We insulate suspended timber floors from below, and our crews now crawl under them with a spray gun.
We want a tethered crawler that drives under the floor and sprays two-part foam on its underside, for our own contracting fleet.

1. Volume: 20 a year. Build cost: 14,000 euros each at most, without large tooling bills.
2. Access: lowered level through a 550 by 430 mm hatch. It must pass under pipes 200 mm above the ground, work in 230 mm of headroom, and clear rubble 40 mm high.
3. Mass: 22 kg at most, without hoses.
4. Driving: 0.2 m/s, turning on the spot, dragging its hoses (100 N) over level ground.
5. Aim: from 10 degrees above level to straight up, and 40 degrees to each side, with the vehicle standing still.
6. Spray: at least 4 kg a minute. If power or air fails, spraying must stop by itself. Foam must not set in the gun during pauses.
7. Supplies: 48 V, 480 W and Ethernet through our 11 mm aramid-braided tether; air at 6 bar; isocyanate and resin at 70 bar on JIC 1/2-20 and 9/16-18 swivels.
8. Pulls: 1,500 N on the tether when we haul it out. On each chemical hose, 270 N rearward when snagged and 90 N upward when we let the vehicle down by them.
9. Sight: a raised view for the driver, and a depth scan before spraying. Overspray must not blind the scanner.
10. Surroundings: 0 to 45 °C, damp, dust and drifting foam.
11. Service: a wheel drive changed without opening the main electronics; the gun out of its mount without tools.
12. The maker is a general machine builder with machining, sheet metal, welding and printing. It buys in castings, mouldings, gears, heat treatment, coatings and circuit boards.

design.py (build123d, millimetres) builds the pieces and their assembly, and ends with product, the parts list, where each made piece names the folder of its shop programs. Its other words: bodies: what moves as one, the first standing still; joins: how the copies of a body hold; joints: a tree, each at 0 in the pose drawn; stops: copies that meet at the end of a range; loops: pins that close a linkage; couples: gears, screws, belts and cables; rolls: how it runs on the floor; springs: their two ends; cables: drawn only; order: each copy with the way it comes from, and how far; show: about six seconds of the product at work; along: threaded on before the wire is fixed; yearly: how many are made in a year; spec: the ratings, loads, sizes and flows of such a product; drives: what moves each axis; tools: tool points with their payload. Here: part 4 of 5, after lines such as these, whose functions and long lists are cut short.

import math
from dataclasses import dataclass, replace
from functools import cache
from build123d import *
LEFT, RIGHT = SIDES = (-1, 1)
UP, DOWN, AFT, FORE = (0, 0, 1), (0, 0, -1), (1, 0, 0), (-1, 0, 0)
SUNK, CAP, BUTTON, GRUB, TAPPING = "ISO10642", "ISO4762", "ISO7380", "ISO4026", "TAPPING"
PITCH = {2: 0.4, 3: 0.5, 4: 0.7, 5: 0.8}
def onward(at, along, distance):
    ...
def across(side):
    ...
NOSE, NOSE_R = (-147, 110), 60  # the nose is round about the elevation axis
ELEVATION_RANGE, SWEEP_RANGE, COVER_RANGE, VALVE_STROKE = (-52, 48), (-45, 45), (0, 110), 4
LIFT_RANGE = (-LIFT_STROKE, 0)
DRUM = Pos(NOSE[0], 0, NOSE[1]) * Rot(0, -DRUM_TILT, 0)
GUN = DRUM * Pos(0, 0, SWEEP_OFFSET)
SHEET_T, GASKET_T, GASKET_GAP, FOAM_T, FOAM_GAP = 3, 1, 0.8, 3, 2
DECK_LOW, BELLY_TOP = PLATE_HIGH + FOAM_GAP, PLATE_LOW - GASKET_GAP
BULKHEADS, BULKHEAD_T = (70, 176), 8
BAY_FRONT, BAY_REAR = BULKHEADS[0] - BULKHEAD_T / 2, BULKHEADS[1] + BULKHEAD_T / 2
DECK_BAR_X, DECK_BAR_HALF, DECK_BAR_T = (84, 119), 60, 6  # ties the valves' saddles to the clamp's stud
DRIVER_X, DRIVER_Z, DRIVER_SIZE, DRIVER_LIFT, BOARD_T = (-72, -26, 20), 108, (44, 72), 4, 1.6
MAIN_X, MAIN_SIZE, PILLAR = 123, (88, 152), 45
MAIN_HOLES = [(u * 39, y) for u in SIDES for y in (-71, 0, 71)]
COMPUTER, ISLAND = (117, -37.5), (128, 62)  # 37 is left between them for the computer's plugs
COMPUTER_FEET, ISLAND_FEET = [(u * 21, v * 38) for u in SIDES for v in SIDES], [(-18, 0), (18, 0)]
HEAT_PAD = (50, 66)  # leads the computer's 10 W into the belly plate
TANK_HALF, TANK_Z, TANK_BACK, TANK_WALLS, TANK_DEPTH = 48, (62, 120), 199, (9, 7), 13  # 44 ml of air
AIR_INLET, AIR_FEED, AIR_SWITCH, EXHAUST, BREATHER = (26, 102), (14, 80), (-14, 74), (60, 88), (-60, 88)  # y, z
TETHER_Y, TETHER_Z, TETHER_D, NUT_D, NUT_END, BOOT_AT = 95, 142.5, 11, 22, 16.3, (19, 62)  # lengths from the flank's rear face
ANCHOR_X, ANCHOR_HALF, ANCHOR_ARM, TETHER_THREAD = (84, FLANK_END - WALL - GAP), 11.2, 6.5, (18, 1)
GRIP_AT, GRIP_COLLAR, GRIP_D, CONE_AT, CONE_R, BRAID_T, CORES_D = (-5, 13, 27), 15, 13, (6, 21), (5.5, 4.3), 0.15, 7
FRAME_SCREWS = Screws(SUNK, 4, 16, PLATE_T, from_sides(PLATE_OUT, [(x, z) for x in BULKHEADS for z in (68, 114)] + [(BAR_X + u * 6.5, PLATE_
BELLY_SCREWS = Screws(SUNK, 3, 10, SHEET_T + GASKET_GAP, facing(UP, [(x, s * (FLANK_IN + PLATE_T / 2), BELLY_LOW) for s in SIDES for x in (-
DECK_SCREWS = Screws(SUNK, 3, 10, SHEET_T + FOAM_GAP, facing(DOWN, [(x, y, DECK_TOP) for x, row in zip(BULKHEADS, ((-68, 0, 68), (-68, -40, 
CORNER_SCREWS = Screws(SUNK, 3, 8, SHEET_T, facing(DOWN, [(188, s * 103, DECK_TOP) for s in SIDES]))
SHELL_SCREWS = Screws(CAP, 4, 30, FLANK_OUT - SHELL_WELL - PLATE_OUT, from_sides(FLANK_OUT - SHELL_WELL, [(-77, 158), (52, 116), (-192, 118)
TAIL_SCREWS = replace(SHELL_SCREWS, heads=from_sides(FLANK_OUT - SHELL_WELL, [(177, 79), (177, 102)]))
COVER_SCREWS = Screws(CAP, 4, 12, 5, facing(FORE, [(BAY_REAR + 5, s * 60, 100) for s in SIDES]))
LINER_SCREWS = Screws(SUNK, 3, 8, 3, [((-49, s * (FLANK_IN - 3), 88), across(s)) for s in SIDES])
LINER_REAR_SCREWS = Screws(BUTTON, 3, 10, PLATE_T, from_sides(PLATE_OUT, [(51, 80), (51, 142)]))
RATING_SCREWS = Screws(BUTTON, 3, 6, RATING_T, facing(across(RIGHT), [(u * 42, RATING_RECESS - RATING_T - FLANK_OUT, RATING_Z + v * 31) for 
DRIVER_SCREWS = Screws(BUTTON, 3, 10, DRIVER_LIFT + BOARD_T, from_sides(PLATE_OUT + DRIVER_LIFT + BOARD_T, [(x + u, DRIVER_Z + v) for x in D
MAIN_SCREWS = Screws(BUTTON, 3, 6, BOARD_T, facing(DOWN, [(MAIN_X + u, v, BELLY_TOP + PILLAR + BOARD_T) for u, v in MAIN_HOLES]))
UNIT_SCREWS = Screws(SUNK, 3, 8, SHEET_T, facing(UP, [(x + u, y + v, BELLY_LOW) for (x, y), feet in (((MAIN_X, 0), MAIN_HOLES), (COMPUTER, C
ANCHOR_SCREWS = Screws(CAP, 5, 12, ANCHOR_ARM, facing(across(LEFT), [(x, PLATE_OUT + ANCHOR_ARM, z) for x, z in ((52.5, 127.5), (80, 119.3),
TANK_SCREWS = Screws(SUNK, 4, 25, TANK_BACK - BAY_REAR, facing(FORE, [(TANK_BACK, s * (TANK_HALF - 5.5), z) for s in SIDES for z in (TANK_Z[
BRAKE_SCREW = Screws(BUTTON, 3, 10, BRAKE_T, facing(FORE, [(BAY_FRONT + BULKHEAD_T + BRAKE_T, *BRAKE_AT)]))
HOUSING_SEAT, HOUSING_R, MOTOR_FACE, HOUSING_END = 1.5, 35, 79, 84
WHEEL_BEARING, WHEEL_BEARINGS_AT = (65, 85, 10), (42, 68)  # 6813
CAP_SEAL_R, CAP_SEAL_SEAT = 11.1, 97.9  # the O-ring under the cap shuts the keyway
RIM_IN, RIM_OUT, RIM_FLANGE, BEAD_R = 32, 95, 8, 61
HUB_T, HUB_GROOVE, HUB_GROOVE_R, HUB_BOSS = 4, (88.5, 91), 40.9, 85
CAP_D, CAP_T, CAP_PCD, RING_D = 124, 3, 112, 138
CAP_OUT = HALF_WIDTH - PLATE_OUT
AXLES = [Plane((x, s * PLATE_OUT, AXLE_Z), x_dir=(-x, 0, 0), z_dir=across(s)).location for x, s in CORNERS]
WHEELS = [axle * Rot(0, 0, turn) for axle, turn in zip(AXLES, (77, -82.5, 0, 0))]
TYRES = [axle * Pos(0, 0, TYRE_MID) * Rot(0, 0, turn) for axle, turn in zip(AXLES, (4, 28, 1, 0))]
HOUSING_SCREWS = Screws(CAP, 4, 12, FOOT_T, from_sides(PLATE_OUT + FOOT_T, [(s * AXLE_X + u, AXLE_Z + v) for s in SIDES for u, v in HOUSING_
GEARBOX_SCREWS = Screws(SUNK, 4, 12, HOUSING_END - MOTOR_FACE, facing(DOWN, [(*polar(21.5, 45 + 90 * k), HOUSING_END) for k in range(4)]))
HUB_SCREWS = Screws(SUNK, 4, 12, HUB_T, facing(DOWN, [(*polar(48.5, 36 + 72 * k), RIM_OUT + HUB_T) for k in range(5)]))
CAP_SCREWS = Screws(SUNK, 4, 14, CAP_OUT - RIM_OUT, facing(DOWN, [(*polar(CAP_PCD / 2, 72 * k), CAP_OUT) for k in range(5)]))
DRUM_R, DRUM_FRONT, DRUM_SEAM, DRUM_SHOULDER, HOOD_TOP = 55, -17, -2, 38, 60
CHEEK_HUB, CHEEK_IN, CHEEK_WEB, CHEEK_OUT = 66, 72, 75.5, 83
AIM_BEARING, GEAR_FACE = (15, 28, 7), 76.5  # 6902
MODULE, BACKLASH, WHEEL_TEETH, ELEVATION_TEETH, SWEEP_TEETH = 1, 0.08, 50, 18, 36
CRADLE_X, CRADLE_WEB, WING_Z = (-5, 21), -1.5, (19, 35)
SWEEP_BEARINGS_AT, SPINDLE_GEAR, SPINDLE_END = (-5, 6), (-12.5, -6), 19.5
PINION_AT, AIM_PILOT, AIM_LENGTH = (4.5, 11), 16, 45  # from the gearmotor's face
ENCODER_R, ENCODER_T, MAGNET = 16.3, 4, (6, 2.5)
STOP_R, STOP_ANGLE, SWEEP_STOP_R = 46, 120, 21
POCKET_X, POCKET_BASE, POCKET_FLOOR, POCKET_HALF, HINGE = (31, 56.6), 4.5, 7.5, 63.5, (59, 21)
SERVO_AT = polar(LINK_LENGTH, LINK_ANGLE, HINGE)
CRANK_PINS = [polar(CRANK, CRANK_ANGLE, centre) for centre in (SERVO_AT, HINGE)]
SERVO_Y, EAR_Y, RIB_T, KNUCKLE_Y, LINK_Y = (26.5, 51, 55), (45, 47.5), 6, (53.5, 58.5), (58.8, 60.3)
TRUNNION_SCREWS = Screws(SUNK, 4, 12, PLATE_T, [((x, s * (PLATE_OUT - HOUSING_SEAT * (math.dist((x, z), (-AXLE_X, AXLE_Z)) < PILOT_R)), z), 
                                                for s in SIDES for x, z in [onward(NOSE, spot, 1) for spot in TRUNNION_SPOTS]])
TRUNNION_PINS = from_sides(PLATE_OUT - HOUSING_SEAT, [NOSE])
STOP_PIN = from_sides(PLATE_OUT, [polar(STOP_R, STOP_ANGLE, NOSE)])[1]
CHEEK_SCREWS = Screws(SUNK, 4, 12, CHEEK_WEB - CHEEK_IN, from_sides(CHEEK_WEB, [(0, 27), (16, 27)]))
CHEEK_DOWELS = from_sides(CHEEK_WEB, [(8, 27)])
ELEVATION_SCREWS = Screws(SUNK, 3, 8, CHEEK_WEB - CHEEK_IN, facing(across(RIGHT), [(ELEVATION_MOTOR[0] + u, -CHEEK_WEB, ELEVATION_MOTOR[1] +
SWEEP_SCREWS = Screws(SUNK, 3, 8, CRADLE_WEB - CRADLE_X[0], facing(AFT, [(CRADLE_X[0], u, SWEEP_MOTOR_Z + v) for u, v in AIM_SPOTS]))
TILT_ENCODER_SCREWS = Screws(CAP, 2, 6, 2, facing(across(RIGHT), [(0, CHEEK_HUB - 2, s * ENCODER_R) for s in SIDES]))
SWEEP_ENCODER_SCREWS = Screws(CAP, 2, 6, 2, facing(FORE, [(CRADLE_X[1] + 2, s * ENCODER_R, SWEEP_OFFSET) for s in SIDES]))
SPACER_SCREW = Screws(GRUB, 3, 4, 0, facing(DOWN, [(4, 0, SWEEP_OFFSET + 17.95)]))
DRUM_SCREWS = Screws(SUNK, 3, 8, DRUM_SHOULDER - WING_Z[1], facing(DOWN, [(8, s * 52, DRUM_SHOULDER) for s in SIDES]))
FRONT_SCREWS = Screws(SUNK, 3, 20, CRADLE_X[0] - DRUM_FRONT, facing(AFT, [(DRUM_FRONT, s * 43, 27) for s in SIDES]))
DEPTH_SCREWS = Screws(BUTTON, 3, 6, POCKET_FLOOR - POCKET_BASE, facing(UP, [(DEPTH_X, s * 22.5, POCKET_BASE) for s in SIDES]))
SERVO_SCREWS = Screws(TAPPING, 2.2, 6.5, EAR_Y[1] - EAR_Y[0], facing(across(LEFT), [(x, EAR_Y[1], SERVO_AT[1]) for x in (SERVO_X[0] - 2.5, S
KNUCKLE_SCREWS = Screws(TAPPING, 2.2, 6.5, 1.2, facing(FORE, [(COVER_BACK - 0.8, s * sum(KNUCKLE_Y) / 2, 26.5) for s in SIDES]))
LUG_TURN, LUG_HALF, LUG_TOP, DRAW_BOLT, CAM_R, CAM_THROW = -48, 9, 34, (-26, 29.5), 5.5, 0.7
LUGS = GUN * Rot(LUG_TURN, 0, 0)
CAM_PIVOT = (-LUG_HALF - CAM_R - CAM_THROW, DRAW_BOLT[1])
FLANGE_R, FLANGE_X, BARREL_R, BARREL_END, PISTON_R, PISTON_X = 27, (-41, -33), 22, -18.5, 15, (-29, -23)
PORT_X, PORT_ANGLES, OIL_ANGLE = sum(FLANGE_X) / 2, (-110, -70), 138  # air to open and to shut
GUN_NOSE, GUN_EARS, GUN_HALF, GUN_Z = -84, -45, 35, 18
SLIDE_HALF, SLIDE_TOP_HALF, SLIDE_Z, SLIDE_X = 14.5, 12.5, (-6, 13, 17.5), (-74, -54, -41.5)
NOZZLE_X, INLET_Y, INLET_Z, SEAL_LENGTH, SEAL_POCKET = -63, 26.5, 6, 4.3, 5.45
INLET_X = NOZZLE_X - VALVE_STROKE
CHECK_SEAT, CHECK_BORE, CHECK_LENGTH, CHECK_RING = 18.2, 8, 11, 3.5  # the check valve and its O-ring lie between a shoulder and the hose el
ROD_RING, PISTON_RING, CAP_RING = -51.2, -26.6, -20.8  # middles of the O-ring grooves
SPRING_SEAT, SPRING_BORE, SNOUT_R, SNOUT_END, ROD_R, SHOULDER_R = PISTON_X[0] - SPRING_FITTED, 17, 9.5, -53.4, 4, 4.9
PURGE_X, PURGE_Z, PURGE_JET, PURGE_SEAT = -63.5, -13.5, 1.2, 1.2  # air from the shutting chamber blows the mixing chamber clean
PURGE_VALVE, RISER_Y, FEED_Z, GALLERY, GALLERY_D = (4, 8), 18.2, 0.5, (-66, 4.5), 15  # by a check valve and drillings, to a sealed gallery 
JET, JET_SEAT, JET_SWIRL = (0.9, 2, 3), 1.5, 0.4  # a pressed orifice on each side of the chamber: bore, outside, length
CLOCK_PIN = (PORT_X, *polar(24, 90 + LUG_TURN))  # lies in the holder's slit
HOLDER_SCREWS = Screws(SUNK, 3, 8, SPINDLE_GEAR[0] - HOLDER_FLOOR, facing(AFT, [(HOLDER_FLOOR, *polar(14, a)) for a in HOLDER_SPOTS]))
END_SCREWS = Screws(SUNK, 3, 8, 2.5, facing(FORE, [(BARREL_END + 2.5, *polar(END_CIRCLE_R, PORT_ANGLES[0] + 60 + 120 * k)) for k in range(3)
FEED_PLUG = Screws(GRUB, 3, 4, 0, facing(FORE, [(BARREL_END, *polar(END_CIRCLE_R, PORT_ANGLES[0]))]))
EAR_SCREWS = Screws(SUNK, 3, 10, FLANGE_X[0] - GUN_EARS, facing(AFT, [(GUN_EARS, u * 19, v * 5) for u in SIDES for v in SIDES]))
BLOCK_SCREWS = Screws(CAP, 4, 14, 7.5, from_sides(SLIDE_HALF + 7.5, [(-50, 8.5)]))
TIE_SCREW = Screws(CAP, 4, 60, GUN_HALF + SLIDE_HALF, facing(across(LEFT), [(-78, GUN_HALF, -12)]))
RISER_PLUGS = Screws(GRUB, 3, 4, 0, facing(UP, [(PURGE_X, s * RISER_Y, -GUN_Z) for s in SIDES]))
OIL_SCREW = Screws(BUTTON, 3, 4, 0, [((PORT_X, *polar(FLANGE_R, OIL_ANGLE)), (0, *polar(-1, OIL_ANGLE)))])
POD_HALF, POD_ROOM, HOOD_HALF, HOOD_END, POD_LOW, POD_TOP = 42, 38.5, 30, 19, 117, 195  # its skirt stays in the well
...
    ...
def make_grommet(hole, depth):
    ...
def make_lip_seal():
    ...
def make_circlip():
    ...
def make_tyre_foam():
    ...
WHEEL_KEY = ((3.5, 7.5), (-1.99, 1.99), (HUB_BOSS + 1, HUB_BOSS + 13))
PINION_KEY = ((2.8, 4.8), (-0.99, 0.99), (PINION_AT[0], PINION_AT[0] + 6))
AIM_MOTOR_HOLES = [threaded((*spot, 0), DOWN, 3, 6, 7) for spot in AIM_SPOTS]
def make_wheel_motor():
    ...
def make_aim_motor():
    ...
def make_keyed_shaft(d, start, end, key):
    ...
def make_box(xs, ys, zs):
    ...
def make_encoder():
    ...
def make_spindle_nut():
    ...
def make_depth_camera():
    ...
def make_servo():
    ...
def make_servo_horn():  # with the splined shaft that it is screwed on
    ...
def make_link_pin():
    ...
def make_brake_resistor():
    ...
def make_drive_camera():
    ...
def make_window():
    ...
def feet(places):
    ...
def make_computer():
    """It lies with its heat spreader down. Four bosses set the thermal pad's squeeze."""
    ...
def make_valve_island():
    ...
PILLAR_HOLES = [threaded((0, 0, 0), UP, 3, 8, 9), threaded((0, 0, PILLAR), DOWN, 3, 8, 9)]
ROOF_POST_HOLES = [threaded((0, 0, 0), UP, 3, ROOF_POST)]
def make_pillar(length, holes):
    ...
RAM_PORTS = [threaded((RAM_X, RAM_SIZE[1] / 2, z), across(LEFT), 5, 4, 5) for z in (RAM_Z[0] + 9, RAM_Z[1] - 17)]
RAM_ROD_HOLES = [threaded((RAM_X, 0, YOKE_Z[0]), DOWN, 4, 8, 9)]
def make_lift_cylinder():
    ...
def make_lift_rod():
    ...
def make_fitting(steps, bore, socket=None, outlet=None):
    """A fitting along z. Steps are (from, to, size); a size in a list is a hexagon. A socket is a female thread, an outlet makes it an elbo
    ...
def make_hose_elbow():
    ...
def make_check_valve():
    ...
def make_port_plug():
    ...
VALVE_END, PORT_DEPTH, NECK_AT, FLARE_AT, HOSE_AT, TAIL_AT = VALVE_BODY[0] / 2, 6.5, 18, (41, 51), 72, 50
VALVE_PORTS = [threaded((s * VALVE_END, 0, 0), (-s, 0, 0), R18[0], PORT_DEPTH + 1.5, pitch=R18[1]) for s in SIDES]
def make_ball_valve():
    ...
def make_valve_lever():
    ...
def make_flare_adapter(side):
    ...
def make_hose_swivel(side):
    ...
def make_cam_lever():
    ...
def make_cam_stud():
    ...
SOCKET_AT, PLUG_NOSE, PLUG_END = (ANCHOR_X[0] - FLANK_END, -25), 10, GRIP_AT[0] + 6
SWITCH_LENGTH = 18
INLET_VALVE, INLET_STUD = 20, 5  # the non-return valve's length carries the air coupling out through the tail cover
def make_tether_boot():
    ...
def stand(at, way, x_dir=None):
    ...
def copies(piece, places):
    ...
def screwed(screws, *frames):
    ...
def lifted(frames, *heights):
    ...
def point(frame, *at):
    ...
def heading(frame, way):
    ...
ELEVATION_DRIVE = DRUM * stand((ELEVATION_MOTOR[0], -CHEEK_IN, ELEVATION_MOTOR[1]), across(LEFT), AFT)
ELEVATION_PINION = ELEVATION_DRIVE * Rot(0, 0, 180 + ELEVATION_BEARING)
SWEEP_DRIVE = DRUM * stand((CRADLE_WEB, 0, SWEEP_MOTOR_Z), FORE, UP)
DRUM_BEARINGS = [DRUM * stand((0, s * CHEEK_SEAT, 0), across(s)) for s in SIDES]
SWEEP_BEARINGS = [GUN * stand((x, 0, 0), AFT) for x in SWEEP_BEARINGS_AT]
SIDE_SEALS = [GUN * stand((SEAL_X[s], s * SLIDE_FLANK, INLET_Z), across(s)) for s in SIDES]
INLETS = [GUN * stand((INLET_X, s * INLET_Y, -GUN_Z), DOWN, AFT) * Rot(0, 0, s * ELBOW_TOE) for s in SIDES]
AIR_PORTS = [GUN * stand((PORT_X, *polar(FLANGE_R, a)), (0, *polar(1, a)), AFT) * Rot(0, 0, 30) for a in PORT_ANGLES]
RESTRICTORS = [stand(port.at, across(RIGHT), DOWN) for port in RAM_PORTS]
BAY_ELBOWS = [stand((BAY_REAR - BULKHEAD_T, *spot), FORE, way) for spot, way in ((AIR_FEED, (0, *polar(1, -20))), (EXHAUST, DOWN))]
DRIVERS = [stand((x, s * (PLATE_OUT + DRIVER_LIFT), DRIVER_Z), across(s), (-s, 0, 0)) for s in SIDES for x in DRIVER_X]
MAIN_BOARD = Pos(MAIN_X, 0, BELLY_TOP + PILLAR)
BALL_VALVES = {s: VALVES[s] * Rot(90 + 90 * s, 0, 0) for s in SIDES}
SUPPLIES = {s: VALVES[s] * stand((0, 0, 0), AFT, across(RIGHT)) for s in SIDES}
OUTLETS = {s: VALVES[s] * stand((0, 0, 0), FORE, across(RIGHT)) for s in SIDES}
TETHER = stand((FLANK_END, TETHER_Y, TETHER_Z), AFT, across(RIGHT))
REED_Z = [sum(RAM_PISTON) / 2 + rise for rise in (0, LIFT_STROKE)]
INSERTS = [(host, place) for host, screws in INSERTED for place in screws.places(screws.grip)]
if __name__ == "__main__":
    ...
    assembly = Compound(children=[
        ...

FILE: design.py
        *screwed(FRAME_SCREWS),  # Frame screw
        *screwed(BELLY_SCREWS),  # Belly screw
        *screwed(DECK_SCREWS),  # Deck screw
        *screwed(CORNER_SCREWS),  # Corner screw
        *screwed(SHELL_SCREWS),  # Shell screw
        *screwed(TAIL_SCREWS),  # Tail screw
        *screwed(COVER_SCREWS),  # Cover screw
        *screwed(LINER_SCREWS),  # Liner screw
        *screwed(LINER_REAR_SCREWS),  # Rear liner screw
        *screwed(RATING_SCREWS),  # Rating screw

        make_tether_anchor(),  # Tether anchor-1
        TETHER * Rot(0, 0, 30) * make_fitting([(SOCKET_AT[0] - 4, SOCKET_AT[0], [19]), (*SOCKET_AT, TETHER_THREAD[0])], 0, socket=(*SOCKET_AT, PLUG_NOSE + 0.06)),  # Tether socket-1
        TETHER * make_fitting([(SOCKET_AT[0] + 0.5, SOCKET_AT[1] + 0.2, PLUG_NOSE), (SOCKET_AT[1] + 0.2, GRIP_AT[0], 14), (GRIP_AT[0], PLUG_END, PLUG_THREAD.tap)], 0),  # Tether plug-1
        TETHER * make_tether_grip(),  # Tether grip-1
        TETHER * make_grip_cone(),  # Grip cone-1
        TETHER * make_tether_nut(),  # Tether nut-1
        TETHER * Pos(0, 0, NUT_END) * make_sleeve(13, 24, 2.5),  # Boot washer-1
        TETHER * make_tether_boot(),  # Tether boot-1
        MAIN_BOARD * make_main_board(),  # Main board-1
        *copies(make_driver_board(), DRIVERS),  # Motor driver board
        *copies(make_sleeve(3.2, 6, DRIVER_LIFT), DRIVER_SCREWS.places(DRIVER_SCREWS.grip)),  # Board spacer
        *copies(make_pillar(PILLAR, PILLAR_HOLES), [Pos(MAIN_X + u, v, BELLY_TOP) for u, v in MAIN_HOLES]),  # Pillar
        Pos(*COMPUTER, BELLY_TOP) * make_computer(),  # Computer-1
        Pos(*COMPUTER, BELLY_TOP) * make_box(*[(-size / 2, size / 2) for size in HEAT_PAD], (0, GASKET_T)),  # Thermal pad-1
        Pos(*ISLAND, BELLY_TOP) * make_valve_island(),  # Solenoid valve island-1
        make_brake_resistor(),  # Braking resistor-1
        make_air_reservoir(),  # Air reservoir-1
        make_reservoir_gasket(),  # Reservoir gasket-1
        stand((TANK_BACK, *AIR_INLET), AFT) * make_fitting([(-INLET_STUD, 3, R18[0]), (3, INLET_VALVE, [14])], 4, socket=(INLET_VALVE - 7, INLET_VALVE, R18[0])),  # Air check valve-1
        stand((TANK_BACK + INLET_VALVE, *AIR_INLET), AFT) * make_fitting([(-INLET_STUD, 3, R18[0]), (3, 8, [13]), (8, 22, 8)], 4),  # Air inlet-1
        *copies(make_fitting([(-3.5, 0, 5), (0, 3, [8]), (3, 13, 9)], 2.5, outlet=(8, 8, 12)), BAY_ELBOWS),  # Air elbow
        stand((BAY_REAR - BULKHEAD_T, *AIR_SWITCH), FORE) * make_fitting([(-5, 0, 5), (0, 5, [12]), (5, SWITCH_LENGTH, 12)], 0, socket=(-5, 3, 2)),  # Pressure switch-1
        stand((BAY_REAR, *BREATHER), AFT) * make_fitting([(-5, 0, 5), (0, 4, [8])], 0, socket=(-5, 3, 2.5)),  # Breather-1
        stand((BAY_REAR, *EXHAUST), AFT) * make_fitting([(-4, 0, 5), (0, 3, [8]), (3, 9, 7)], 0, socket=(-4, 7, 2.5)),  # Exhaust silencer-1
        *screwed(TANK_SCREWS),  # Reservoir screw
        *screwed(BRAKE_SCREW),  # Resistor screw
        *screwed(ANCHOR_SCREWS),  # Anchor screw
        *screwed(DRIVER_SCREWS),  # Driver screw
        *screwed(MAIN_SCREWS),  # Board screw

        *screwed(UNIT_SCREWS),  # Unit screw

        *copies(make_drive_housing(), AXLES),  # Drive housing
        *copies(make_motor_grommet(), AXLES),  # Motor grommet
        *copies(make_wheel_motor(), AXLES),  # Wheel gearmotor
        *copies(make_keyed_shaft(12, MOTOR_FACE - 13.9, RIM_OUT + HUB_T - 0.2, WHEEL_KEY), WHEELS),  # Wheel gearmotor shaft
        *copies(make_box(*WHEEL_KEY), WHEELS),  # Wheel key
        *copies(make_bearing_ring(WHEEL_BEARING, False), lifted(AXLES, *WHEEL_BEARINGS_AT)),  # Wheel bearing inner
        *copies(make_bearing_ring(WHEEL_BEARING, True), lifted(AXLES, *WHEEL_BEARINGS_AT)),  # Wheel bearing outer
        *copies(make_inner_spacer(), lifted(AXLES, WHEEL_BEARINGS_AT[1] - SPACER_LENGTH)),  # Inner spacer
        *copies(make_outer_spacer(), lifted(AXLES, WHEEL_BEARINGS_AT[1] - SPACER_LENGTH)),  # Outer spacer
        *copies(make_circlip(), lifted(AXLES, BEARINGS_END)),  # Circlip
        *copies(make_lip_seal(), lifted(AXLES, RIM_IN)),  # Lip seal
        *copies(make_rim(), WHEELS),  # Rim
        *copies(make_hub(), WHEELS),  # Hub
        *copies(make_o_ring(81, 2), lifted(AXLES, sum(HUB_GROOVE) / 2)),  # Hub O ring
        *copies(make_o_ring(18, 2), lifted(AXLES, (CAP_SEAL_SEAT + CAP_OUT - CAP_T) / 2)),  # Cap O ring
        *copies(make_tyre(), TYRES),  # Tyre
        *copies(make_tyre_foam(), TYRES),  # Tyre foam
        *copies(make_bead_ring(), WHEELS),  # Bead ring
        *copies(make_wheel_cap(), WHEELS),  # Wheel cap
        *screwed(HOUSING_SCREWS),  # Housing screw
        *screwed(GEARBOX_SCREWS, *AXLES),  # Gearbox screw
        *screwed(HUB_SCREWS, *WHEELS),  # Hub screw
        *screwed(CAP_SCREWS, *WHEELS),  # Cap screw

        Pos(NOSE[0], 0, NOSE[1]) * make_trunnion(LEFT),  # Trunnion gear-1
        Pos(NOSE[0], 0, NOSE[1]) * make_trunnion(RIGHT),  # Trunnion-1
        *copies(make_pull_pin(), [stand(*pin) for pin in TRUNNION_PINS]),  # Trunnion pin
        stand(*STOP_PIN) * make_pull_pin(),  # Stop pin-1
        *copies(make_pin(4, 10), [DRUM * stand((x, CHEEK_IN, z), across(RIGHT)) for x, z in STOP_PINS]),  # Drum stop pin
        *copies(make_sleeve(0, *MAGNET), [DRUM * stand((0, TRUNNION_END, 0), across(RIGHT)), GUN * stand((SPINDLE_END, 0, 0), FORE)]),  # Encoder magnet
        *copies(make_bearing_ring(AIM_BEARING, False), DRUM_BEARINGS + SWEEP_BEARINGS),  # Aim bearing inner
        *copies(make_bearing_ring(AIM_BEARING, True), DRUM_BEARINGS + SWEEP_BEARINGS),  # Aim bearing outer
        DRUM * make_cheek(LEFT),  # Left drum cheek-1
        DRUM * make_cheek(RIGHT),  # Right drum cheek-1
        *copies(make_cheek_felt(), [DRUM * stand((0, s * FELT_SEAT, 0), across(s)) for s in SIDES]),  # Cheek felt ring
        GUN * stand((DRUM_FRONT, 0, 0), AFT) * make_holder_felt(),  # Holder felt ring-1
        DRUM * make_cradle(),  # Cradle-1
        *copies(make_pin(3, 10), [DRUM * stand(*dowel) for dowel in CHEEK_DOWELS]),  # Cheek dowel
        *copies(make_aim_motor(), [ELEVATION_DRIVE, SWEEP_DRIVE]),  # Aim gearmotor
        *copies(make_keyed_shaft(8, -8.9, PINION_AT[1], PINION_KEY), [ELEVATION_PINION, SWEEP_DRIVE]),  # Aim gearmotor shaft
        *copies(make_box(*PINION_KEY), [ELEVATION_PINION, SWEEP_DRIVE]),  # Pinion key
        ELEVATION_PINION * make_pinion(ELEVATION_TEETH),  # Elevation pinion-1
        SWEEP_DRIVE * make_pinion(SWEEP_TEETH),  # Sweep pinion-1
        GUN * make_spindle(),  # Sweep gear spindle-1
        GUN * make_sweep_spacer(),  # Sweep spacer-1
        GUN * make_spindle_spacer(),  # Spindle spacer-1
        GUN * make_spindle_nut(),  # Spindle nut-1
        GUN * stand((SPINDLE_GEAR[0], 0, SWEEP_STOP_R), AFT) * make_pin(3, 12),  # Sweep stop pin-1
        *copies(make_encoder(), [DRUM * stand((0, CHEEK_HUB, 0), across(LEFT), UP), GUN * stand((CRADLE_X[1], 0, 0), AFT, across(RIGHT))]),  # Encoder
        DRUM * make_drum_shell(),  # Drum shell-1
        DRUM * make_drum_front(),  # Drum front-1
        DRUM * make_depth_camera(),  # Depth camera-1
        DRUM * make_camera_cover(),  # Camera cover-1
        *copies(make_pin(2, 20), [DRUM * stand((HINGE[0], s * (CHEEK_IN - 1), HINGE[1]), across(-s)) for s in SIDES]),  # Hinge pin
        *copies(make_cover_knuckle(), [DRUM * Pos(0, s * sum(KNUCKLE_Y) / 2, 0) for s in SIDES]),  # Cover knuckle
        DRUM * make_cover_link(),  # Cover link-1
        *copies(make_link_pin(), [DRUM * stand((x, LINK_Y[1] + 0.2, z), across(RIGHT)) for x, z in CRANK_PINS]),  # Link pin
        DRUM * make_servo(),  # Cover servo-1
        DRUM * make_servo_horn(),  # Cover servo horn-1
        DRUM * make_drum_grommet(),  # Drum grommet-1
        *screwed(SERVO_SCREWS, DRUM),  # Servo screw
        *screwed(KNUCKLE_SCREWS, DRUM),  # Knuckle screw
        *screwed(TRUNNION_SCREWS),  # Trunnion screw
        *screwed(CHEEK_SCREWS, DRUM),  # Cheek screw
        *screwed(ELEVATION_SCREWS, DRUM),  # Elevation screw
        *screwed(SWEEP_SCREWS, DRUM),  # Sweep screw
        *screwed(TILT_ENCODER_SCREWS, DRUM),  # Cheek encoder screw
        *screwed(SWEEP_ENCODER_SCREWS, DRUM),  # Cradle encoder screw
        *screwed(SPACER_SCREW, DRUM),  # Spacer screw
        *screwed(DRUM_SCREWS, DRUM),  # Drum screw
        *screwed(FRONT_SCREWS, DRUM),  # Front screw
        *screwed(DEPTH_SCREWS, DRUM),  # Pocket screw

        LUGS * make_gun_holder(),  # Gun holder-1
        LUGS * make_cam_lever(),  # Cam lever-1
        LUGS * make_cam_stud(),  # Cam stud-1
        LUGS * stand((DRAW_BOLT[0], LUG_HALF, DRAW_BOLT[1]), across(RIGHT), AFT) * make_fitting([(0, 3.2, [7]), (3.2, 5, 6.3)], 4),  # Cam nut-1
        GUN * make_gun_cylinder(),  # Gun cylinder-1
        GUN * make_end_cap(),  # Cylinder cap-1
        GUN * make_piston(),  # Gun piston-1
        GUN * stand((SPRING_SEAT, 0, 0), AFT) * make_gun_spring(),  # Gun spring-1
        GUN * stand((PISTON_RING, 0, 0), AFT) * make_o_ring(26, 2),  # Cylinder O ring-1
        GUN * stand((CAP_RING, 0, 0), AFT) * make_o_ring(27, 2),  # End O ring-1
        GUN * stand((ROD_RING, 0, 0), AFT) * make_o_ring(7.5, 1.5),  # Rod O ring-1
        *copies(make_o_ring(3, 1.5), lifted(SIDE_SEALS, SEAL_LENGTH + 0.6) + [GUN * stand((FLANGE_X[0] - PURGE_SEAT / 2, 0, PURGE_Z), AFT)]
                + [GUN * stand((PURGE_X, s * (SLIDE_HALF + PURGE_SEAT / 2), PURGE_Z), across(s)) for s in SIDES]),  # Seal O ring
        *copies(make_o_ring(12, 1.5), [GUN * stand((GALLERY[0], s * (SLIDE_FLANK + SLIDE_HALF + PURGE_SEAT) / 2, GALLERY[1]), across(s)) for s in SIDES]),  # Gallery O ring
        GUN * stand((FLANGE_X[0] - PURGE_SEAT, 0, PURGE_Z), FORE) * make_sleeve(1.5, *PURGE_VALVE),  # Purge check valve-1
        *copies(make_sleeve(*JET), [GUN * stand(onward(port.at, port.along, port.depth - JET[2]), port.along) for port in JET_PORTS]),  # Mixing jet
        GUN * stand(CLOCK_PIN, AFT) * make_pin(2.5, 8),  # Clocking pin-1
        GUN * make_gun_body(),  # Gun body-1
        GUN * make_side_block(LEFT),  # Left side block-1
        GUN * make_side_block(RIGHT),  # Right side block-1
        GUN * make_mixing_slide(),  # Mixing slide-1
        GUN * Pos(NOZZLE_X, 0, SLIDE_Z[2]) * make_nozzle(),  # Nozzle-1
        *copies(make_side_seal(), SIDE_SEALS),  # Side seal
        *copies(make_check_valve(), lifted(INLETS, 0.1 - CHECK_SEAT)),  # Check valve
        *copies(make_o_ring(5.5, 1.5), lifted(INLETS, 0.1 - CHECK_SEAT + CHECK_RING)),  # Check valve O ring
        *copies(make_port_plug(), [GUN * Pos(INLET_X, s * INLET_Y, GUN_Z) for s in SIDES]),  # Port plug
        *copies(make_hose_elbow(), INLETS),  # Hose elbow
        *copies(make_fitting([(-4, 0, 5), (0, 11, [7])], 2.5), AIR_PORTS),  # Air fitting
        *screwed(HOLDER_SCREWS, LUGS),  # Holder screw
        *screwed(END_SCREWS, GUN),  # End screw
        *screwed(FEED_PLUG, GUN),  # Feed plug
        *screwed(EAR_SCREWS, GUN),  # Ear screw
        *screwed(BLOCK_SCREWS, GUN),  # Block screw
        *screwed(TIE_SCREW, GUN),  # Tie screw
        *screwed(OIL_SCREW, GUN),  # Oil screw
        *screwed(RISER_PLUGS, GUN),  # Purge plug

        make_lift_cylinder(),  # Lift cylinder-1
        make_lift_rod(),  # Lift cylinder rod-1
        *copies(make_fitting([(-3.5, 0, 5), (0, 3, [8]), (3, 13, 9), (13, 18, 5)], 2.5, outlet=(8, 8, 12)), RESTRICTORS),  # Flow restrictor
        *copies(make_box((-4, 0), (-2, 2), (-10, 10)), [Pos(RAM_BACK - RAM_SIZE[0], 0, z) for z in REED_Z]),  # Reed switch
        make_guide_block(),  # Guide block-1
        *copies(make_sleeve(8.06, 10.04, 10), [Pos(GUIDE_X, s * GUIDE_Y, z) for z in (GUIDE_Z[0], GUIDE_Z[1] - 10) for s in SIDES]),  # Guide bush
        *copies(make_guide_rod(), [Pos(GUIDE_X, s * GUIDE_Y, YOKE_Z[0]) for s in SIDES]),  # Guide rod
        make_lift_yoke(),  # Lift yoke-1
        Pos(*ROOF_SPOT, YOKE_Z[1]) * make_pillar(ROOF_POST, ROOF_POST_HOLES),  # Roof pillar-1
        make_lift_tower(),  # Lift tower-1
        make_well_rim(),  # Well rim-1
        make_pod_floor(),  # Pod floor-1
        Pos(*POD_LEAD, FLOOR_Z[1]) * make_grommet(12, FLOOR_Z[1] - FLOOR_Z[0]),  # Pod grommet-1
        make_pod_shell(),  # Pod shell-1
        make_pod_hood(),  # Pod hood-1
        *copies(make_pod_panel(), [Pos(0, s * (POD_HALF - PANEL_T / 2), 0) for s in SIDES]),  # Pod side plate
        VIEW.location * make_window(),  # Pod window-1
        make_camera_bracket(),  # Camera bracket-1
        VIEW.location * make_drive_camera(),  # Camera-1
        *screwed(RAM_SCREWS),  # Ram screw
        *screwed(GUIDE_SCREWS),  # Guide screw
        *screwed(TOWER_SCREWS),  # Tower screw
        *screwed(WELL_SCREWS),  # Well screw
        *screwed(ROD_SCREWS),  # Rod screw
        *screwed(FLOOR_SCREWS),  # Floor screw
        *screwed(BRACKET_SCREWS),  # Bracket screw
        *screwed(CAMERA_SCREWS),  # Camera screw
        *screwed(PILLAR_SCREW),  # Pillar screw
        *screwed(ROOF_SCREW),  # Roof screw
        *screwed(HOOD_SCREWS),  # Hood screw
        *screwed(PANEL_SCREWS),  # Panel screw
        *screwed(PANEL_REAR_SCREWS),  # Rear panel screw

        *copies(make_valve_saddle(), VALVES.values()),  # Valve saddle
        BALL_VALVES[LEFT] * make_ball_valve(),  # Red ball valve-1
        BALL_VALVES[LEFT] * make_valve_lever(),  # Red valve lever-1
        BALL_VALVES[RIGHT] * make_ball_valve(),  # Blue ball valve-1
        BALL_VALVES[RIGHT] * make_valve_lever(),  # Blue valve lever-1
        make_valve_clamp(),  # Valve clamp-1
        Pos(KNOB_X, 0, CLAMP_BAR) * make_clamp_knob(),  # Clamp knob-1
        Pos(KNOB_X, 0, DECK_LOW - DECK_BAR_T + KNOB_STUD) * standard_screw(GRUB, 5, KNOB_STUD),  # Knob stud-1
        SUPPLIES[LEFT] * make_flare_adapter(LEFT),  # Red flare adapter-1
        SUPPLIES[RIGHT] * make_flare_adapter(RIGHT),  # Blue flare adapter-1
        SUPPLIES[LEFT] * make_hose_swivel(LEFT),  # Red hose swivel-1
        SUPPLIES[RIGHT] * make_hose_swivel(RIGHT),  # Blue hose swivel-1
        *copies(make_fitting([(VALVE_END - PORT_DEPTH, NECK_AT, R18[0]), (NECK_AT, 35, [14]), (35, TAIL_AT, 10.5)], 3.5), OUTLETS.values()),  # Hose tail
        *screwed(SADDLE_SCREWS, *VALVES.values()),  # Saddle screw
    ])


# ---------------------------------------------------------------- pieces
ALU, SHEET_ALU, STAINLESS, GEAR_STEEL, HARD_STAINLESS, PRINTED = "aluminium 6061-T6", "aluminium 5052-H32", "stainless steel 303", "alloy steel 42CrMo4", "stainless steel 420", "PETG"
CHARCOAL, ORANGE, BLACK_ANODISED, BRIGHT = "#2b2d31 plastic", "#ee6a10 plastic", "#2b2d31 anodised", "stainless steel"
MADE = {
    (ALU, BLACK_ANODISED): ["Left side plate", "Right side plate", "Front bulkhead", "Rear bulkhead", "Front bar", "Drive housing", "Rim", "Left drum cheek", "Right drum cheek", "Gun holder",
                            "Gun cylinder", "Gun body", "Left side block", "Right side block", "Clamp knob", "Valve saddle"],
    (ALU, "aluminium"): ["Cradle", "Sweep spacer", "Cylinder cap", "Guide block", "Lift yoke", "Air reservoir", "Deck bar"],
    (ALU, "#ee6a10 paint"): ["Valve clamp"],
    ("structural steel S355", "blackened steel"): ["Inner spacer", "Outer spacer", "Spindle spacer"],
    (SHEET_ALU, BLACK_ANODISED): ["Belly plate", "Deck", "Rating plate", "Pod side plate", "Pod floor", "Cover link"],
    (SHEET_ALU, "#ee6a10 paint"): ["Wheel cap"],
    (STAINLESS, BRIGHT): ["Tether anchor", "Tether grip", "Grip cone", "Trunnion", "Gun piston", "Nozzle", "Sweep gear spindle"],  # trunnion and spindle carry the encoders' magnets, and must not be magnetic
    ("aluminium 7075-T6", BLACK_ANODISED): ["Hub", "Tether nut"],
    ("spring steel", "blackened steel"): ["Gun spring"],
    ("hardened shaft steel", "chrome"): ["Guide rod"],
    (HARD_STAINLESS, BRIGHT): ["Mixing slide", "Side seal"],
    (GEAR_STEEL, "blackened steel"): ["Trunnion gear", "Elevation pinion", "Sweep pinion"],
    (PRINTED, CHARCOAL): ["Left flank shell", "Right flank shell", "Left tail shell", "Right tail shell", "Left liner", "Right liner", "Tail cover", "Drum shell", "Drum front",
                          "Lift tower", "Well rim", "Pod shell", "Camera bracket"],
    (PRINTED, ORANGE): ["Camera cover", "Cover knuckle", "Pod hood"],
    ("acetal (POM)", "#222326 plastic"): ["Bead ring"],
    ("rubber NR", "black rubber"): ["Tyre"],
    ("rubber EPDM", "black rubber"): ["Belly gasket", "Cable grommet", "Left loom grommet", "Right loom grommet", "Drum grommet", "Wall grommet", "Reservoir gasket", "Motor grommet"],
    ("foam", "black rubber"): ["Driver gasket", "Deck gasket"],  # closed-cell EPDM
    ("felt", "dark grey felt"): ["Cheek felt ring", "Holder felt ring"],  # soaked in the grease that the gears behind them run in
    ("FR4", "green plastic"): ["Main board", "Motor driver board"],
}
# Screws in metal, the piston rod and the knob's stud go in with thread locker. Those that open into the electronics bay, the drivers' rooms, a wheel drive
# or the gun's air chambers, and the nozzle, plugs and fittings, go in with thread sealant.
SCREWS = {
    "Frame screw": FRAME_SCREWS, "Belly screw": BELLY_SCREWS, "Deck screw": DECK_SCREWS, "Corner screw": CORNER_SCREWS, "Shell screw": SHELL_SCREWS, "Tail screw": TAIL_SCREWS,
    "Cover screw": COVER_SCREWS, "Liner screw": LINER_SCREWS, "Rating screw": RATING_SCREWS, "Anchor screw": ANCHOR_SCREWS, "Driver screw": DRIVER_SCREWS, "Board screw": MAIN_SCREWS,
    "Unit screw": UNIT_SCREWS, "Housing screw": HOUSING_SCREWS, "Gearbox screw": GEARBOX_SCREWS, "Hub screw": HUB_SCREWS, "Cap screw": CAP_SCREWS, "Trunnion screw": TRUNNION_SCREWS,
    "Cheek screw": CHEEK_SCREWS, "Elevation screw": ELEVATION_SCREWS, "Sweep screw": SWEEP_SCREWS, "Cheek encoder screw": TILT_ENCODER_SCREWS, "Cradle encoder screw": SWEEP_ENCODER_SCREWS,
    "Spacer screw": SPACER_SCREW, "Drum screw": DRUM_SCREWS, "Front screw": FRONT_SCREWS, "Pocket screw": DEPTH_SCREWS, "Holder screw": HOLDER_SCREWS, "End screw": END_SCREWS,
    "Ear screw": EAR_SCREWS, "Block screw": BLOCK_SCREWS, "Tie screw": TIE_SCREW, "Oil screw": OIL_SCREW, "Ram screw": RAM_SCREWS, "Guide screw": GUIDE_SCREWS, "Tower screw": TOWER_SCREWS,
    "Rod screw": ROD_SCREWS, "Floor screw": FLOOR_SCREWS, "Bracket screw": BRACKET_SCREWS, "Camera screw": CAMERA_SCREWS, "Pillar screw": PILLAR_SCREW, "Roof screw": ROOF_SCREW,
    "Hood screw": HOOD_SCREWS, "Panel screw": PANEL_SCREWS, "Rear panel screw": PANEL_REAR_SCREWS, "Saddle screw": SADDLE_SCREWS, "Rear liner screw": LINER_REAR_SCREWS, "Feed plug": FEED_PLUG,
    "Reservoir screw": TANK_SCREWS, "Resistor screw": BRAKE_SCREW, "Servo screw": SERVO_SCREWS, "Knuckle screw": KNUCKLE_SCREWS, "Purge plug": RISER_PLUGS, "Well screw": WELL_SCREWS,
}


def bought(name, finish=None, material=None, grams=None, **more):
    return {key: value for key, value in dict(bought=name, finish=finish, material=material, grams=grams, **more).items() if value}


def thread(male, d, pitch, start, end):
    start, end = [(0, 0, at) if isinstance(at, (int, float)) else at for at in (start, end)]
    return {"male": male, "d": d, "pitch": pitch, "from": start, "to": end}


def threads(holes):
    return [thread(False, h.tap, h.pitch, h.at, onward(h.at, h.along, h.tap_depth)) for h in holes if h.tap]


WHEEL_MOTOR = "brushless gear motor 48 V 70 W, 52 mm, 113:1, 15 N m, with Hall encoder"
AIM_MOTOR = "brushless gear motor 48 V 15 W, 32 mm, 100:1, 1.6 N m, with Hall encoder"
RAM = "double-acting free-mount air cylinder, 16 bore, 30 stroke, 6 bar"
SERVO = "metal-geared micro servo 23 x 12 mm with horn, 5 V 3 W, 0.18 N m"
CAM_CLAMP = "quick-release cam lever with M4 stud"
THIN_BEARING = "sealed ball bearing 6813-2RS, 65 x 85 x 10"
VALVE_THREAD = thread(True, *R18, NECK_AT - 1, VALVE_END - PORT_DEPTH)
PIECES = {name: {"folder": name.lower().replace(" ", "_"), "material": material, "finish": finish} for (material, finish), names in MADE.items() for name in names}
PIECES["Gun piston"]["threads"] = [thread(True, 5, PITCH[5], (SLIDE_X[1] - 1.5, 0, 0), (ROD_END, 0, 0))]
PIECES["Nozzle"]["threads"] = [thread(True, 5, PITCH[5], -1.3, -6.5)]
PIECES["Mixing slide"]["threads"] = threads(SLIDE_HOLES)
PIECES["Clamp knob"]["threads"] = threads(KNOB_HOLES)
PIECES |= {name: bought(screws.bought, "blackened steel" if name in ("Rating screw", "Rear panel screw") else BRIGHT) for name, screws in SCREWS.items()}
PIECES |= {
    "LED strip": bought("white LED strip 12 V 6 W, side-bending, PVC sleeve 4 x 4, 150 mm lead with clip-on plug", "#f2f7ff plastic", "PVC", 14),
    "Floor LED strip": bought("white LED strip 12 V 2 W, PVC sleeve 8 x 160, 150 mm lead with clip-on plug", "#f2f7ff plastic", "PVC", 5),
    "Frame dowel": bought("ISO2338 4x12"), "Drum stop pin": bought("ISO2338 4x10"),
    **dict.fromkeys(("Trunnion pin", "Stop pin"), bought("parallel pin 6 x 12 with M4 pulling thread, DIN 7979", "steel", "steel C45", 2)),
    "Cheek dowel": bought("ISO2338 3x10"), "Sweep stop pin": bought("ISO2338 3x12"), "Hinge pin": bought("ISO2338 2x20"), "Clocking pin": bought("ISO2338 2.5x8"),
    "Insert": bought("INSERT M3x4"), "Boot washer": bought("ISO7089 M12", BRIGHT), "Knob stud": bought(f"ISO4026 M5x{KNOB_STUD}", "blackened steel"), "Cam nut": bought("ISO10511 M4"),
    "Encoder magnet": bought("MAGNET 6x2.5"), "Aim bearing inner": bought("BEARING 6902"), "Aim bearing outer": bought("BEARING 6902"),
    "Hub O ring": bought("ORING 81x2"), "Cap O ring": bought("ORING 18x2"), "Cylinder O ring": bought("ORING 26x2"), "End O ring": bought("ORING 27x2"),
    "Rod O ring": bought("ORING 7.5x1.5", material="rubber FKM"), "Seal O ring": bought("ORING 3x1.5", material="rubber FKM"),

    "Check valve O ring": bought("ORING 5.5x1.5", material="rubber FKM"), "Gallery O ring": bought("ORING 12x1.5", material="rubber FKM"),
    "Tether socket": bought("panel socket M18x1 with potted leads, 48 V 20 A with Ethernet, IP67", "black paint", "brass C360", 20, threads=[thread(True, *TETHER_THREAD, *SOCKET_AT)]),
    "Tether plug": bought("keyed push-in plug M12x1, 48 V 20 A with Ethernet, IP67", "black paint", "brass C360", 20, threads=[thread(True, PLUG_THREAD.tap, PLUG_THREAD.pitch, GRIP_AT[0], PLUG_END)]),
    "Tether boot": bought("strain relief boot for 11 mm cable", "#ee5a22 plastic", "TPU", 9),
    "Lead grommet": bought("slit rubber bung for a 14 mm hole and a 4 mm lead", "black rubber", "rubber EPDM", 1),
    "Pod grommet": bought("push-in grommet for a 12 mm hole", "black rubber", "rubber EPDM", 0.4),
    "Board spacer": bought("nylon spacer 3.2 x 6 x 4", "white plastic", "PA6", 0.1),
    "Deck spacer": bought("stainless spacer 3.2 x 5 x 2", BRIGHT, STAINLESS, 0.2),
    "Pillar": bought("hexagon spacer M3 x 45, tapped at both ends", "aluminium", ALU, 3, threads=threads(PILLAR_HOLES)),
    "Roof pillar": bought("hexagon spacer M3 x 12, tapped through", "aluminium", ALU, 0.7, threads=threads(ROOF_POST_HOLES)),
    "Computer": bought("quad-core computer module with 128-core GPU, on its carrier with heat spreader, 5 V 10 W", "black paint", ALU, 135, threads=threads(feet(COMPUTER_FEET))),
    "Thermal pad": bought("self-adhesive thermal gap pad 50 x 66 x 1, 3 W/mK", "grey plastic", "silicone", 9),
    "Pressure switch": bought("miniature pressure switch M5, closes at 5.5 bar, 5 V", "nickel", "brass C360", 12, threads=[thread(True, 5, PITCH[5], 0, -5)]),
    "Solenoid valve island": bought("manifold with two 5/2 spring-return solenoid valves 12 V 0.4 W", "light grey plastic", ALU, 150, threads=threads(feet(ISLAND_FEET))),
    "Braking resistor": bought("thick-film power resistor 33 ohm, TO-247, insulated back", "black plastic", "PA6-GF30", 6),
    "Air check valve": bought("non-return valve R1/8 to Rc1/8, 10 bar", "nickel", "brass C360", 20, threads=[thread(True, *R18, 2, -INLET_STUD), thread(False, *R18, INLET_VALVE, INLET_VALVE - 7)]),
    "Air inlet": bought("air coupling plug DN5, R1/8", BRIGHT, STAINLESS, 13, threads=[thread(True, *R18, 2, -INLET_STUD)]),
    "Air elbow": bought("swivel push-in elbow M5 for 4 mm tube", "nickel", "brass C360", 5, threads=[thread(True, 5, PITCH[5], 0, -3.5)]),
    "Breather": bought("membrane vent plug M5, IP67", BRIGHT, STAINLESS, 2, threads=[thread(True, 5, PITCH[5], 0, -5)]),
    "Exhaust silencer": bought("sintered exhaust silencer M5", "bronze", "sintered bronze", 2, threads=[thread(True, 5, PITCH[5], 0, -4)]),
    "Wheel gearmotor": bought(WHEEL_MOTOR, "steel", "steel C45", 740, threads=threads(GEARBOX_SCREWS.tapped())),
    "Wheel gearmotor shaft": bought(WHEEL_MOTOR, "steel", "steel C45", 40),
    "Wheel key": bought("parallel key DIN 6885 B 4x4x12", "steel", "steel C45", 1.5),
    "Wheel bearing inner": bought(THIN_BEARING, "steel", "bearing steel 100Cr6", 45),
    "Wheel bearing outer": bought(THIN_BEARING, "steel", "bearing steel 100Cr6", 80),
    "Circlip": bought("circlip DIN 471 65x2.5", "blackened steel", "spring steel", 18, flexible=True),
    "Lip seal": bought("radial shaft seal 70 x 85 x 8", "black rubber", "rubber NBR", 25),
    "Tyre foam": bought("closed-cell foam tyre insert 167 x 65", "grey plastic", "foam", 40),
    "Aim gearmotor": bought(AIM_MOTOR, "steel", "steel C45", 195, threads=threads(AIM_MOTOR_HOLES)),
    "Aim gearmotor shaft": bought(AIM_MOTOR, "steel", "steel C45", 10),
    "Pinion key": bought("parallel key DIN 6885 B 2x2x6", "steel", "steel C45", 0.2),
    "Spindle nut": bought("slotted round lock nut M12x1, stainless", BRIGHT, STAINLESS, 9, threads=[thread(False, 12, 1, (NUT_AT, 0, 0), (NUT_AT + 6, 0, 0))]),
    "Encoder": bought("absolute magnetic encoder module 14 bit, 5 V", "green plastic", "FR4", 6),
    "Depth camera": bought("stereo depth camera 90 x 25 x 25, USB 5 V 3 W", "aluminium", ALU, 72, threads=threads(DEPTH_SCREWS.tapped())),
    "Cover servo": bought(SERVO, "black plastic", "ABS", 12.5),
    "Cover servo horn": bought(SERVO, "aluminium", ALU, 1),
    "Link pin": bought("grooved pin with round head ISO 8746 2x6", BRIGHT, STAINLESS, 0.2),
    "Cam lever": bought(CAM_CLAMP, "#ee6a10 paint", ALU, 6),
    "Cam stud": bought(CAM_CLAMP, BRIGHT, STAINLESS, 5, threads=[thread(True, 4, PITCH[4], (DRAW_BOLT[0], 0, DRAW_BOLT[1]), (DRAW_BOLT[0], LUG_HALF + 6, DRAW_BOLT[1]))]),
    "Check valve": bought("cartridge check valve with screen 8 x 11, 250 bar", BRIGHT, STAINLESS, 3),
    "Purge check valve": bought("press-in check valve 4 x 8, 250 bar", BRIGHT, STAINLESS, 0.6),
    "Mixing jet": bought("press-in orifice 2 x 3, bore 0.9", BRIGHT, STAINLESS, 0.06),
    "Port plug": bought("socket plug DIN 906 M10x1", BRIGHT, STAINLESS, 3, threads=[thread(True, 10, 1, 0, -6)]),
    "Hose elbow": bought("swivel hose elbow 45 degrees M10x1 for DN3 PTFE hose, 250 bar", BRIGHT, STAINLESS, 17, threads=[thread(True, 10, 1, 0, -7)]),
    "Air fitting": bought("push-in fitting M5 for 4 mm tube", "nickel", "brass C360", 3, threads=[thread(True, 5, PITCH[5], 0, -4)]),
    "Lift cylinder": bought(RAM, "aluminium", ALU, 105, threads=threads(RAM_PORTS)),
    "Lift cylinder rod": bought(RAM, BRIGHT, STAINLESS, 33, threads=threads(RAM_ROD_HOLES)),
    "Flow restrictor": bought("swivel elbow flow restrictor M5 for 4 mm tube", "nickel", "brass C360", 7, threads=[thread(True, 5, PITCH[5], 0, -3.5)]),
    "Reed switch": bought("cylinder reed switch 5 V", "black plastic", "PA6", 2),
    "Guide bush": bought("PTFE-lined bronze plain bush ISO 3547, 8 x 10 x 10", "bronze", "phosphor bronze", 2),
    "Pod window": bought("glass window 38 x 25 x 1.5", "clear", "glass", 4),
    "Camera": bought("camera module 5 MP with 165 degree lens, USB 5 V 1 W", "black plastic", "FR4", 14),
    "Hose tail": bought("crimped hose end R1/8 for DN3 PTFE hose, 250 bar", "zinc steel", "free-cutting steel 11SMnPb30", 38, threads=[VALVE_THREAD]),
}
COLOURS = {LEFT: ("Red", "#b81c24"), RIGHT: ("Blue", "#1f56c4")}
for side, (colour, shade) in COLOURS.items():
    valve, flare = f"mini ball valve Rc1/8, 100 bar, {colour.lower()} lever", ("1/2-20", "9/16-18")[side > 0]
    PIECES |= {
        f"{colour} ball valve": bought(valve, BRIGHT, "stainless steel 316", 48, threads=threads(VALVE_PORTS)),
        f"{colour} valve lever": bought(valve, f"{shade} paint", ALU, 9),
        f"{colour} flare adapter": bought(f"adapter R1/8 to JIC {flare}", "zinc steel", "free-cutting steel 11SMnPb30", 42, threads=[VALVE_THREAD, thread(True, *FLARES[side], 36, FLARE_AT[1])]),
        f"{colour} hose swivel": bought(f"crimped swivel hose end JIC {flare}", "zinc steel", "free-cutting steel 11SMnPb30", 40, threads=[thread(False, *FLARES[side], *FLARE_AT)]),
    }


# ---------------------------------------------------------------- bodies, joins and joints
def one(*pieces):
    return [f"{piece}-1" for piece in pieces]


def lot(piece, count, index=0):
    """The names of a piece's copies, counted off in lots."""
    return [f"{piece}-{index * count + k + 1}" for k in range(count)]


def every(*screws):
    return [name for piece in screws for name in lot(piece, len(SCREWS[piece].heads))]


def inserts(piece, side=0):
    return [f"Insert-{n}" for n, (host, place) in enumerate(INSERTS, 1) if host == piece and place.position.Y * side >= 0]


def hinge(name, on, frame, at=(0, 0, 0), axis=UP, **more):
    return {"name": name, "type": "hinge", "on": on, "moves": name, "at": point(frame, *at), "axis": heading(frame, axis), **more}


WHEEL_NAMES = ["front left wheel", "rear left wheel", "front right wheel", "rear right wheel"]
BODIES = {"chassis": one("Left side plate")}
for k, name in enumerate(WHEEL_NAMES):
    BODIES[name] = ([f"{piece}-{k + 1}" for piece in ("Rim", "Hub", "Hub O ring", "Cap O ring", "Tyre", "Tyre foam", "Bead ring", "Wheel cap", "Lip seal", "Outer spacer", "Wheel key", "Wheel gearmotor shaft")]
                    + lot("Wheel bearing outer", 2, k) + lot("Hub screw", 5, k) + lot("Cap screw", 5, k))
BODIES |= {
    "drum": one("Cradle", "Left drum cheek", "Right drum cheek", "Sweep spacer", "Drum shell", "Drum front", "Depth camera", "Cover servo", "Drum grommet", "Holder felt ring") + lot("Aim bearing outer", 4)
    + ["Lead grommet-3"] + [name for piece in ("Drum stop pin", "Cheek dowel", "Aim gearmotor", "Encoder", "Hinge pin", "Cheek felt ring") for name in lot(piece, 2)]
    + every("Cheek screw", "Elevation screw", "Sweep screw", "Cheek encoder screw", "Cradle encoder screw", "Spacer screw", "Drum screw", "Front screw", "Pocket screw", "Servo screw"),
    "elevation pinion": one("Elevation pinion", "Aim gearmotor shaft", "Pinion key"),
    "sweep pinion": ["Sweep pinion-1", "Aim gearmotor shaft-2", "Pinion key-2"],
    "gun": one("Sweep gear spindle", "Spindle spacer", "Spindle nut", "Sweep stop pin", "Gun holder", "Cam stud", "Cam nut", "Gun cylinder", "Cylinder cap", "Gun body", "Left side block", "Right side block")
    + ["Encoder magnet-2"] + one("End O ring", "Rod O ring", "Gun spring", "Clocking pin", "Purge check valve") + lot("Seal O ring", 5) + lot("Aim bearing inner", 2, 1)
    + [name for piece in ("Side seal", "Gallery O ring", "Check valve", "Check valve O ring", "Port plug", "Hose elbow", "Air fitting") for name in lot(piece, 2)]
    + every("Holder screw", "End screw", "Ear screw", "Block screw", "Tie screw", "Oil screw", "Purge plug", "Feed plug"),
    "mixing slide": one("Mixing slide", "Nozzle", "Gun piston", "Cylinder O ring") + lot("Mixing jet", 2),
    "cam lever": one("Cam lever"),
    "camera cover": ["Camera cover-1", "Link pin-2"] + lot("Cover knuckle", 2) + every("Knuckle screw"),
    "cover servo": one("Cover servo horn", "Link pin"),
    "cover link": one("Cover link"),
    "pod": one("Pod floor", "Pod grommet", "Pod shell", "Pod hood", "Pod window", "Camera bracket", "Camera", "Lift yoke", "Roof pillar", "Lift cylinder rod")
    + lot("Guide rod", 2) + lot("Pod side plate", 2) + inserts("Pod hood")
    + every("Rod screw", "Floor screw", "Bracket screw", "Camera screw", "Pillar screw", "Roof screw", "Hood screw", "Panel screw", "Rear panel screw"),
    "red valve": one("Red valve lever"),
    "blue valve": one("Blue valve lever"),
}
JOINS = [[f"Insert-{n}", f"{host}-1", "press"] for n, (host, _) in enumerate(INSERTS, 1)]  # knurled and melted in
for k in range(4):
    JOINS += [[f"Tyre-{k + 1}", f"Rim-{k + 1}", "glue"], [f"Lip seal-{k + 1}", f"Rim-{k + 1}", "press"], [f"Motor grommet-{k + 1}", f"Drive housing-{k + 1}", "glue"]]
    JOINS += [[name, f"Rim-{k + 1}", how] for name, how in zip(lot("Wheel bearing outer", 2, k), ("press", "glue"))]
for k, hand in enumerate(("Left", "Right")):
    n = k + 1
    JOINS += [[f"LED strip-{n}", f"{hand} flank shell-1", "glue"], [f"LED strip-{n}", f"{hand} tail shell-1", "glue"], [f"Floor LED strip-{n}", f"{hand} flank shell-1", "glue"],
              [f"Aim bearing outer-{n}", f"{hand} drum cheek-1", "press"], [f"Cheek felt ring-{n}", f"{hand} drum cheek-1", "glue"], [f"Trunnion pin-{n}", f"{hand} side plate-1", "press"],
              [f"Aim bearing outer-{n + 2}", "Cradle-1", "press"], [f"Cheek dowel-{n}", "Cradle-1", "press"], [f"Drum stop pin-{n}", "Right drum cheek-1", "press"],
              [f"Hinge pin-{n}", "Drum shell-1", "glue"], [f"Lead grommet-{n}", f"{hand} side plate-1", "press"], [f"{hand} loom grommet-1", f"{hand} side plate-1", "glue"],
              [f"Reed switch-{n}", "Lift cylinder-1", "glue"],
              [f"Frame dowel-{2 * k + 1}", "Front bulkhead-1", "press"], [f"Frame dowel-{2 * n}", "Rear bulkhead-1", "press"]]
    JOINS += [[f"Driver gasket-{n}", f"{hand} side plate-1", "glue"], [f"Mixing jet-{n}", "Mixing slide-1", "press"]] + [[name, f"Driver gasket-{n}", "glue"] for name in lot("Wall grommet", 4, k)]
JOINS += [["Link pin-1", "Cover servo horn-1", "press"], ["Link pin-2", "Cover knuckle-2", "press"], ["Purge check valve-1", "Gun body-1", "press"],
          ["Lead grommet-3", "Drum shell-1", "press"], ["Drum grommet-1", "Drum shell-1", "glue"]]
JOINS += [[name, "Guide block-1", "press"] for name in lot("Guide bush", 4)]
JOINS += [["Clocking pin-1", "Gun cylinder-1", "press"], ["Stop pin-1", "Right side plate-1", "press"],
          ["Sweep stop pin-1", "Sweep gear spindle-1", "press"], ["Encoder magnet-1", "Trunnion-1", "glue"], ["Encoder magnet-2", "Sweep gear spindle-1", "glue"],
          ["Elevation pinion-1", "Aim gearmotor shaft-1", "glue"], ["Sweep pinion-1", "Aim gearmotor shaft-2", "glue"],  # the keys carry the torque
          ["Gun holder-1", "Gun cylinder-1", "clamp"], ["Cam nut-1", "Gun holder-1", "clamp"],  # the nut is only drawn against the collar's lug by the cam
          ["Pod window-1", "Pod hood-1", "glue"], ["Pod grommet-1", "Pod floor-1", "press"], ["Cable grommet-1", "Front bulkhead-1", "glue"], ["Holder felt ring-1", "Drum front-1", "glue"],
          ["Grip cone-1", "Tether grip-1", "glue"], ["Tether boot-1", "Tether grip-1", "press"], ["Thermal pad-1", "Belly plate-1", "glue"]]
DECK_SPACERS = lot("Deck spacer", len(DECK_SCREWS.heads))
JOINS += [[name, "Deck-1", "glue"] for name in one("Deck gasket", "Deck bar") + DECK_SPACERS]
LINK_ENDS = [(x, sum(LINK_Y) / 2, z) for x, z in CRANK_PINS]
JOINTS = [hinge(name, "chassis", Pos(point(axle, 0, 0, 60)), axis=across(LEFT)) for name, axle in zip(WHEEL_NAMES, AXLES)] + [
    hinge("gun elevation", "chassis", DRUM, axis=across(RIGHT), moves="drum", range=ELEVATION_RANGE),
    hinge("elevation pinion", "drum", ELEVATION_DRIVE),
    hinge("gun sweep", "drum", GUN, axis=AFT, moves="gun", range=SWEEP_RANGE),
    hinge("sweep pinion", "drum", SWEEP_DRIVE),
    hinge("gun valve", "gun", GUN, (PORT_X, 0, 0), FORE, type="slide", moves="mixing slide", range=[0, VALVE_STROKE]),
    hinge("camera lift", "chassis", Pos(RAM_X, 0, RAM_Z[1]), type="slide", moves="pod", range=LIFT_RANGE),  # it rests at either end
    hinge("cam lever", "gun", LUGS, (DRAW_BOLT[0], *CAM_PIVOT), FORE, range=[0, 90], holds_by=one("Cam lever", "Gun holder")),
    hinge("cover servo", "drum", DRUM, (SERVO_AT[0], SERVO_Y[1], SERVO_AT[1]), across(RIGHT), range=COVER_RANGE),
    hinge("cover link", "cover servo", DRUM, LINK_ENDS[0], across(RIGHT)),
    hinge("camera cover", "drum", DRUM, (HINGE[0], 0, HINGE[1]), across(RIGHT)),
    *[hinge(f"{colour.lower()} valve", "chassis", VALVES[s], axis=across(LEFT), range=[0, 90], holds_by=one(f"{colour} ball valve", f"{colour} valve lever")) for s, (colour, _) in COLOURS.items()],
]


# ---------------------------------------------------------------- order of assembly
def put(names, way=None, travel=40, frame=Location(), **more):
    names = [names] if isinstance(names, str) else names
    return {"put": names, **({"from": heading(frame, way), "travel": travel} if way else {}), **more}


def group(name, steps, way, travel, frame=Location()):
    return [{"group": name, "steps": steps}, put("@" + name, way, travel, frame)]


def fasten(piece, frame=Location(), side=None, index=0):
    """A step for each direction in which a set of screws goes in."""
    screws, ways = SCREWS[piece], {}
    for name, (at, way) in zip(lot(piece, len(screws.heads), index), screws.heads):
        if side is None or at[1] * side > 0:
            ways.setdefault(way, []).append(name)
    return [put(names, tuple(-Vector(way)), screws.length + 2, frame) for way, names in ways.items()]
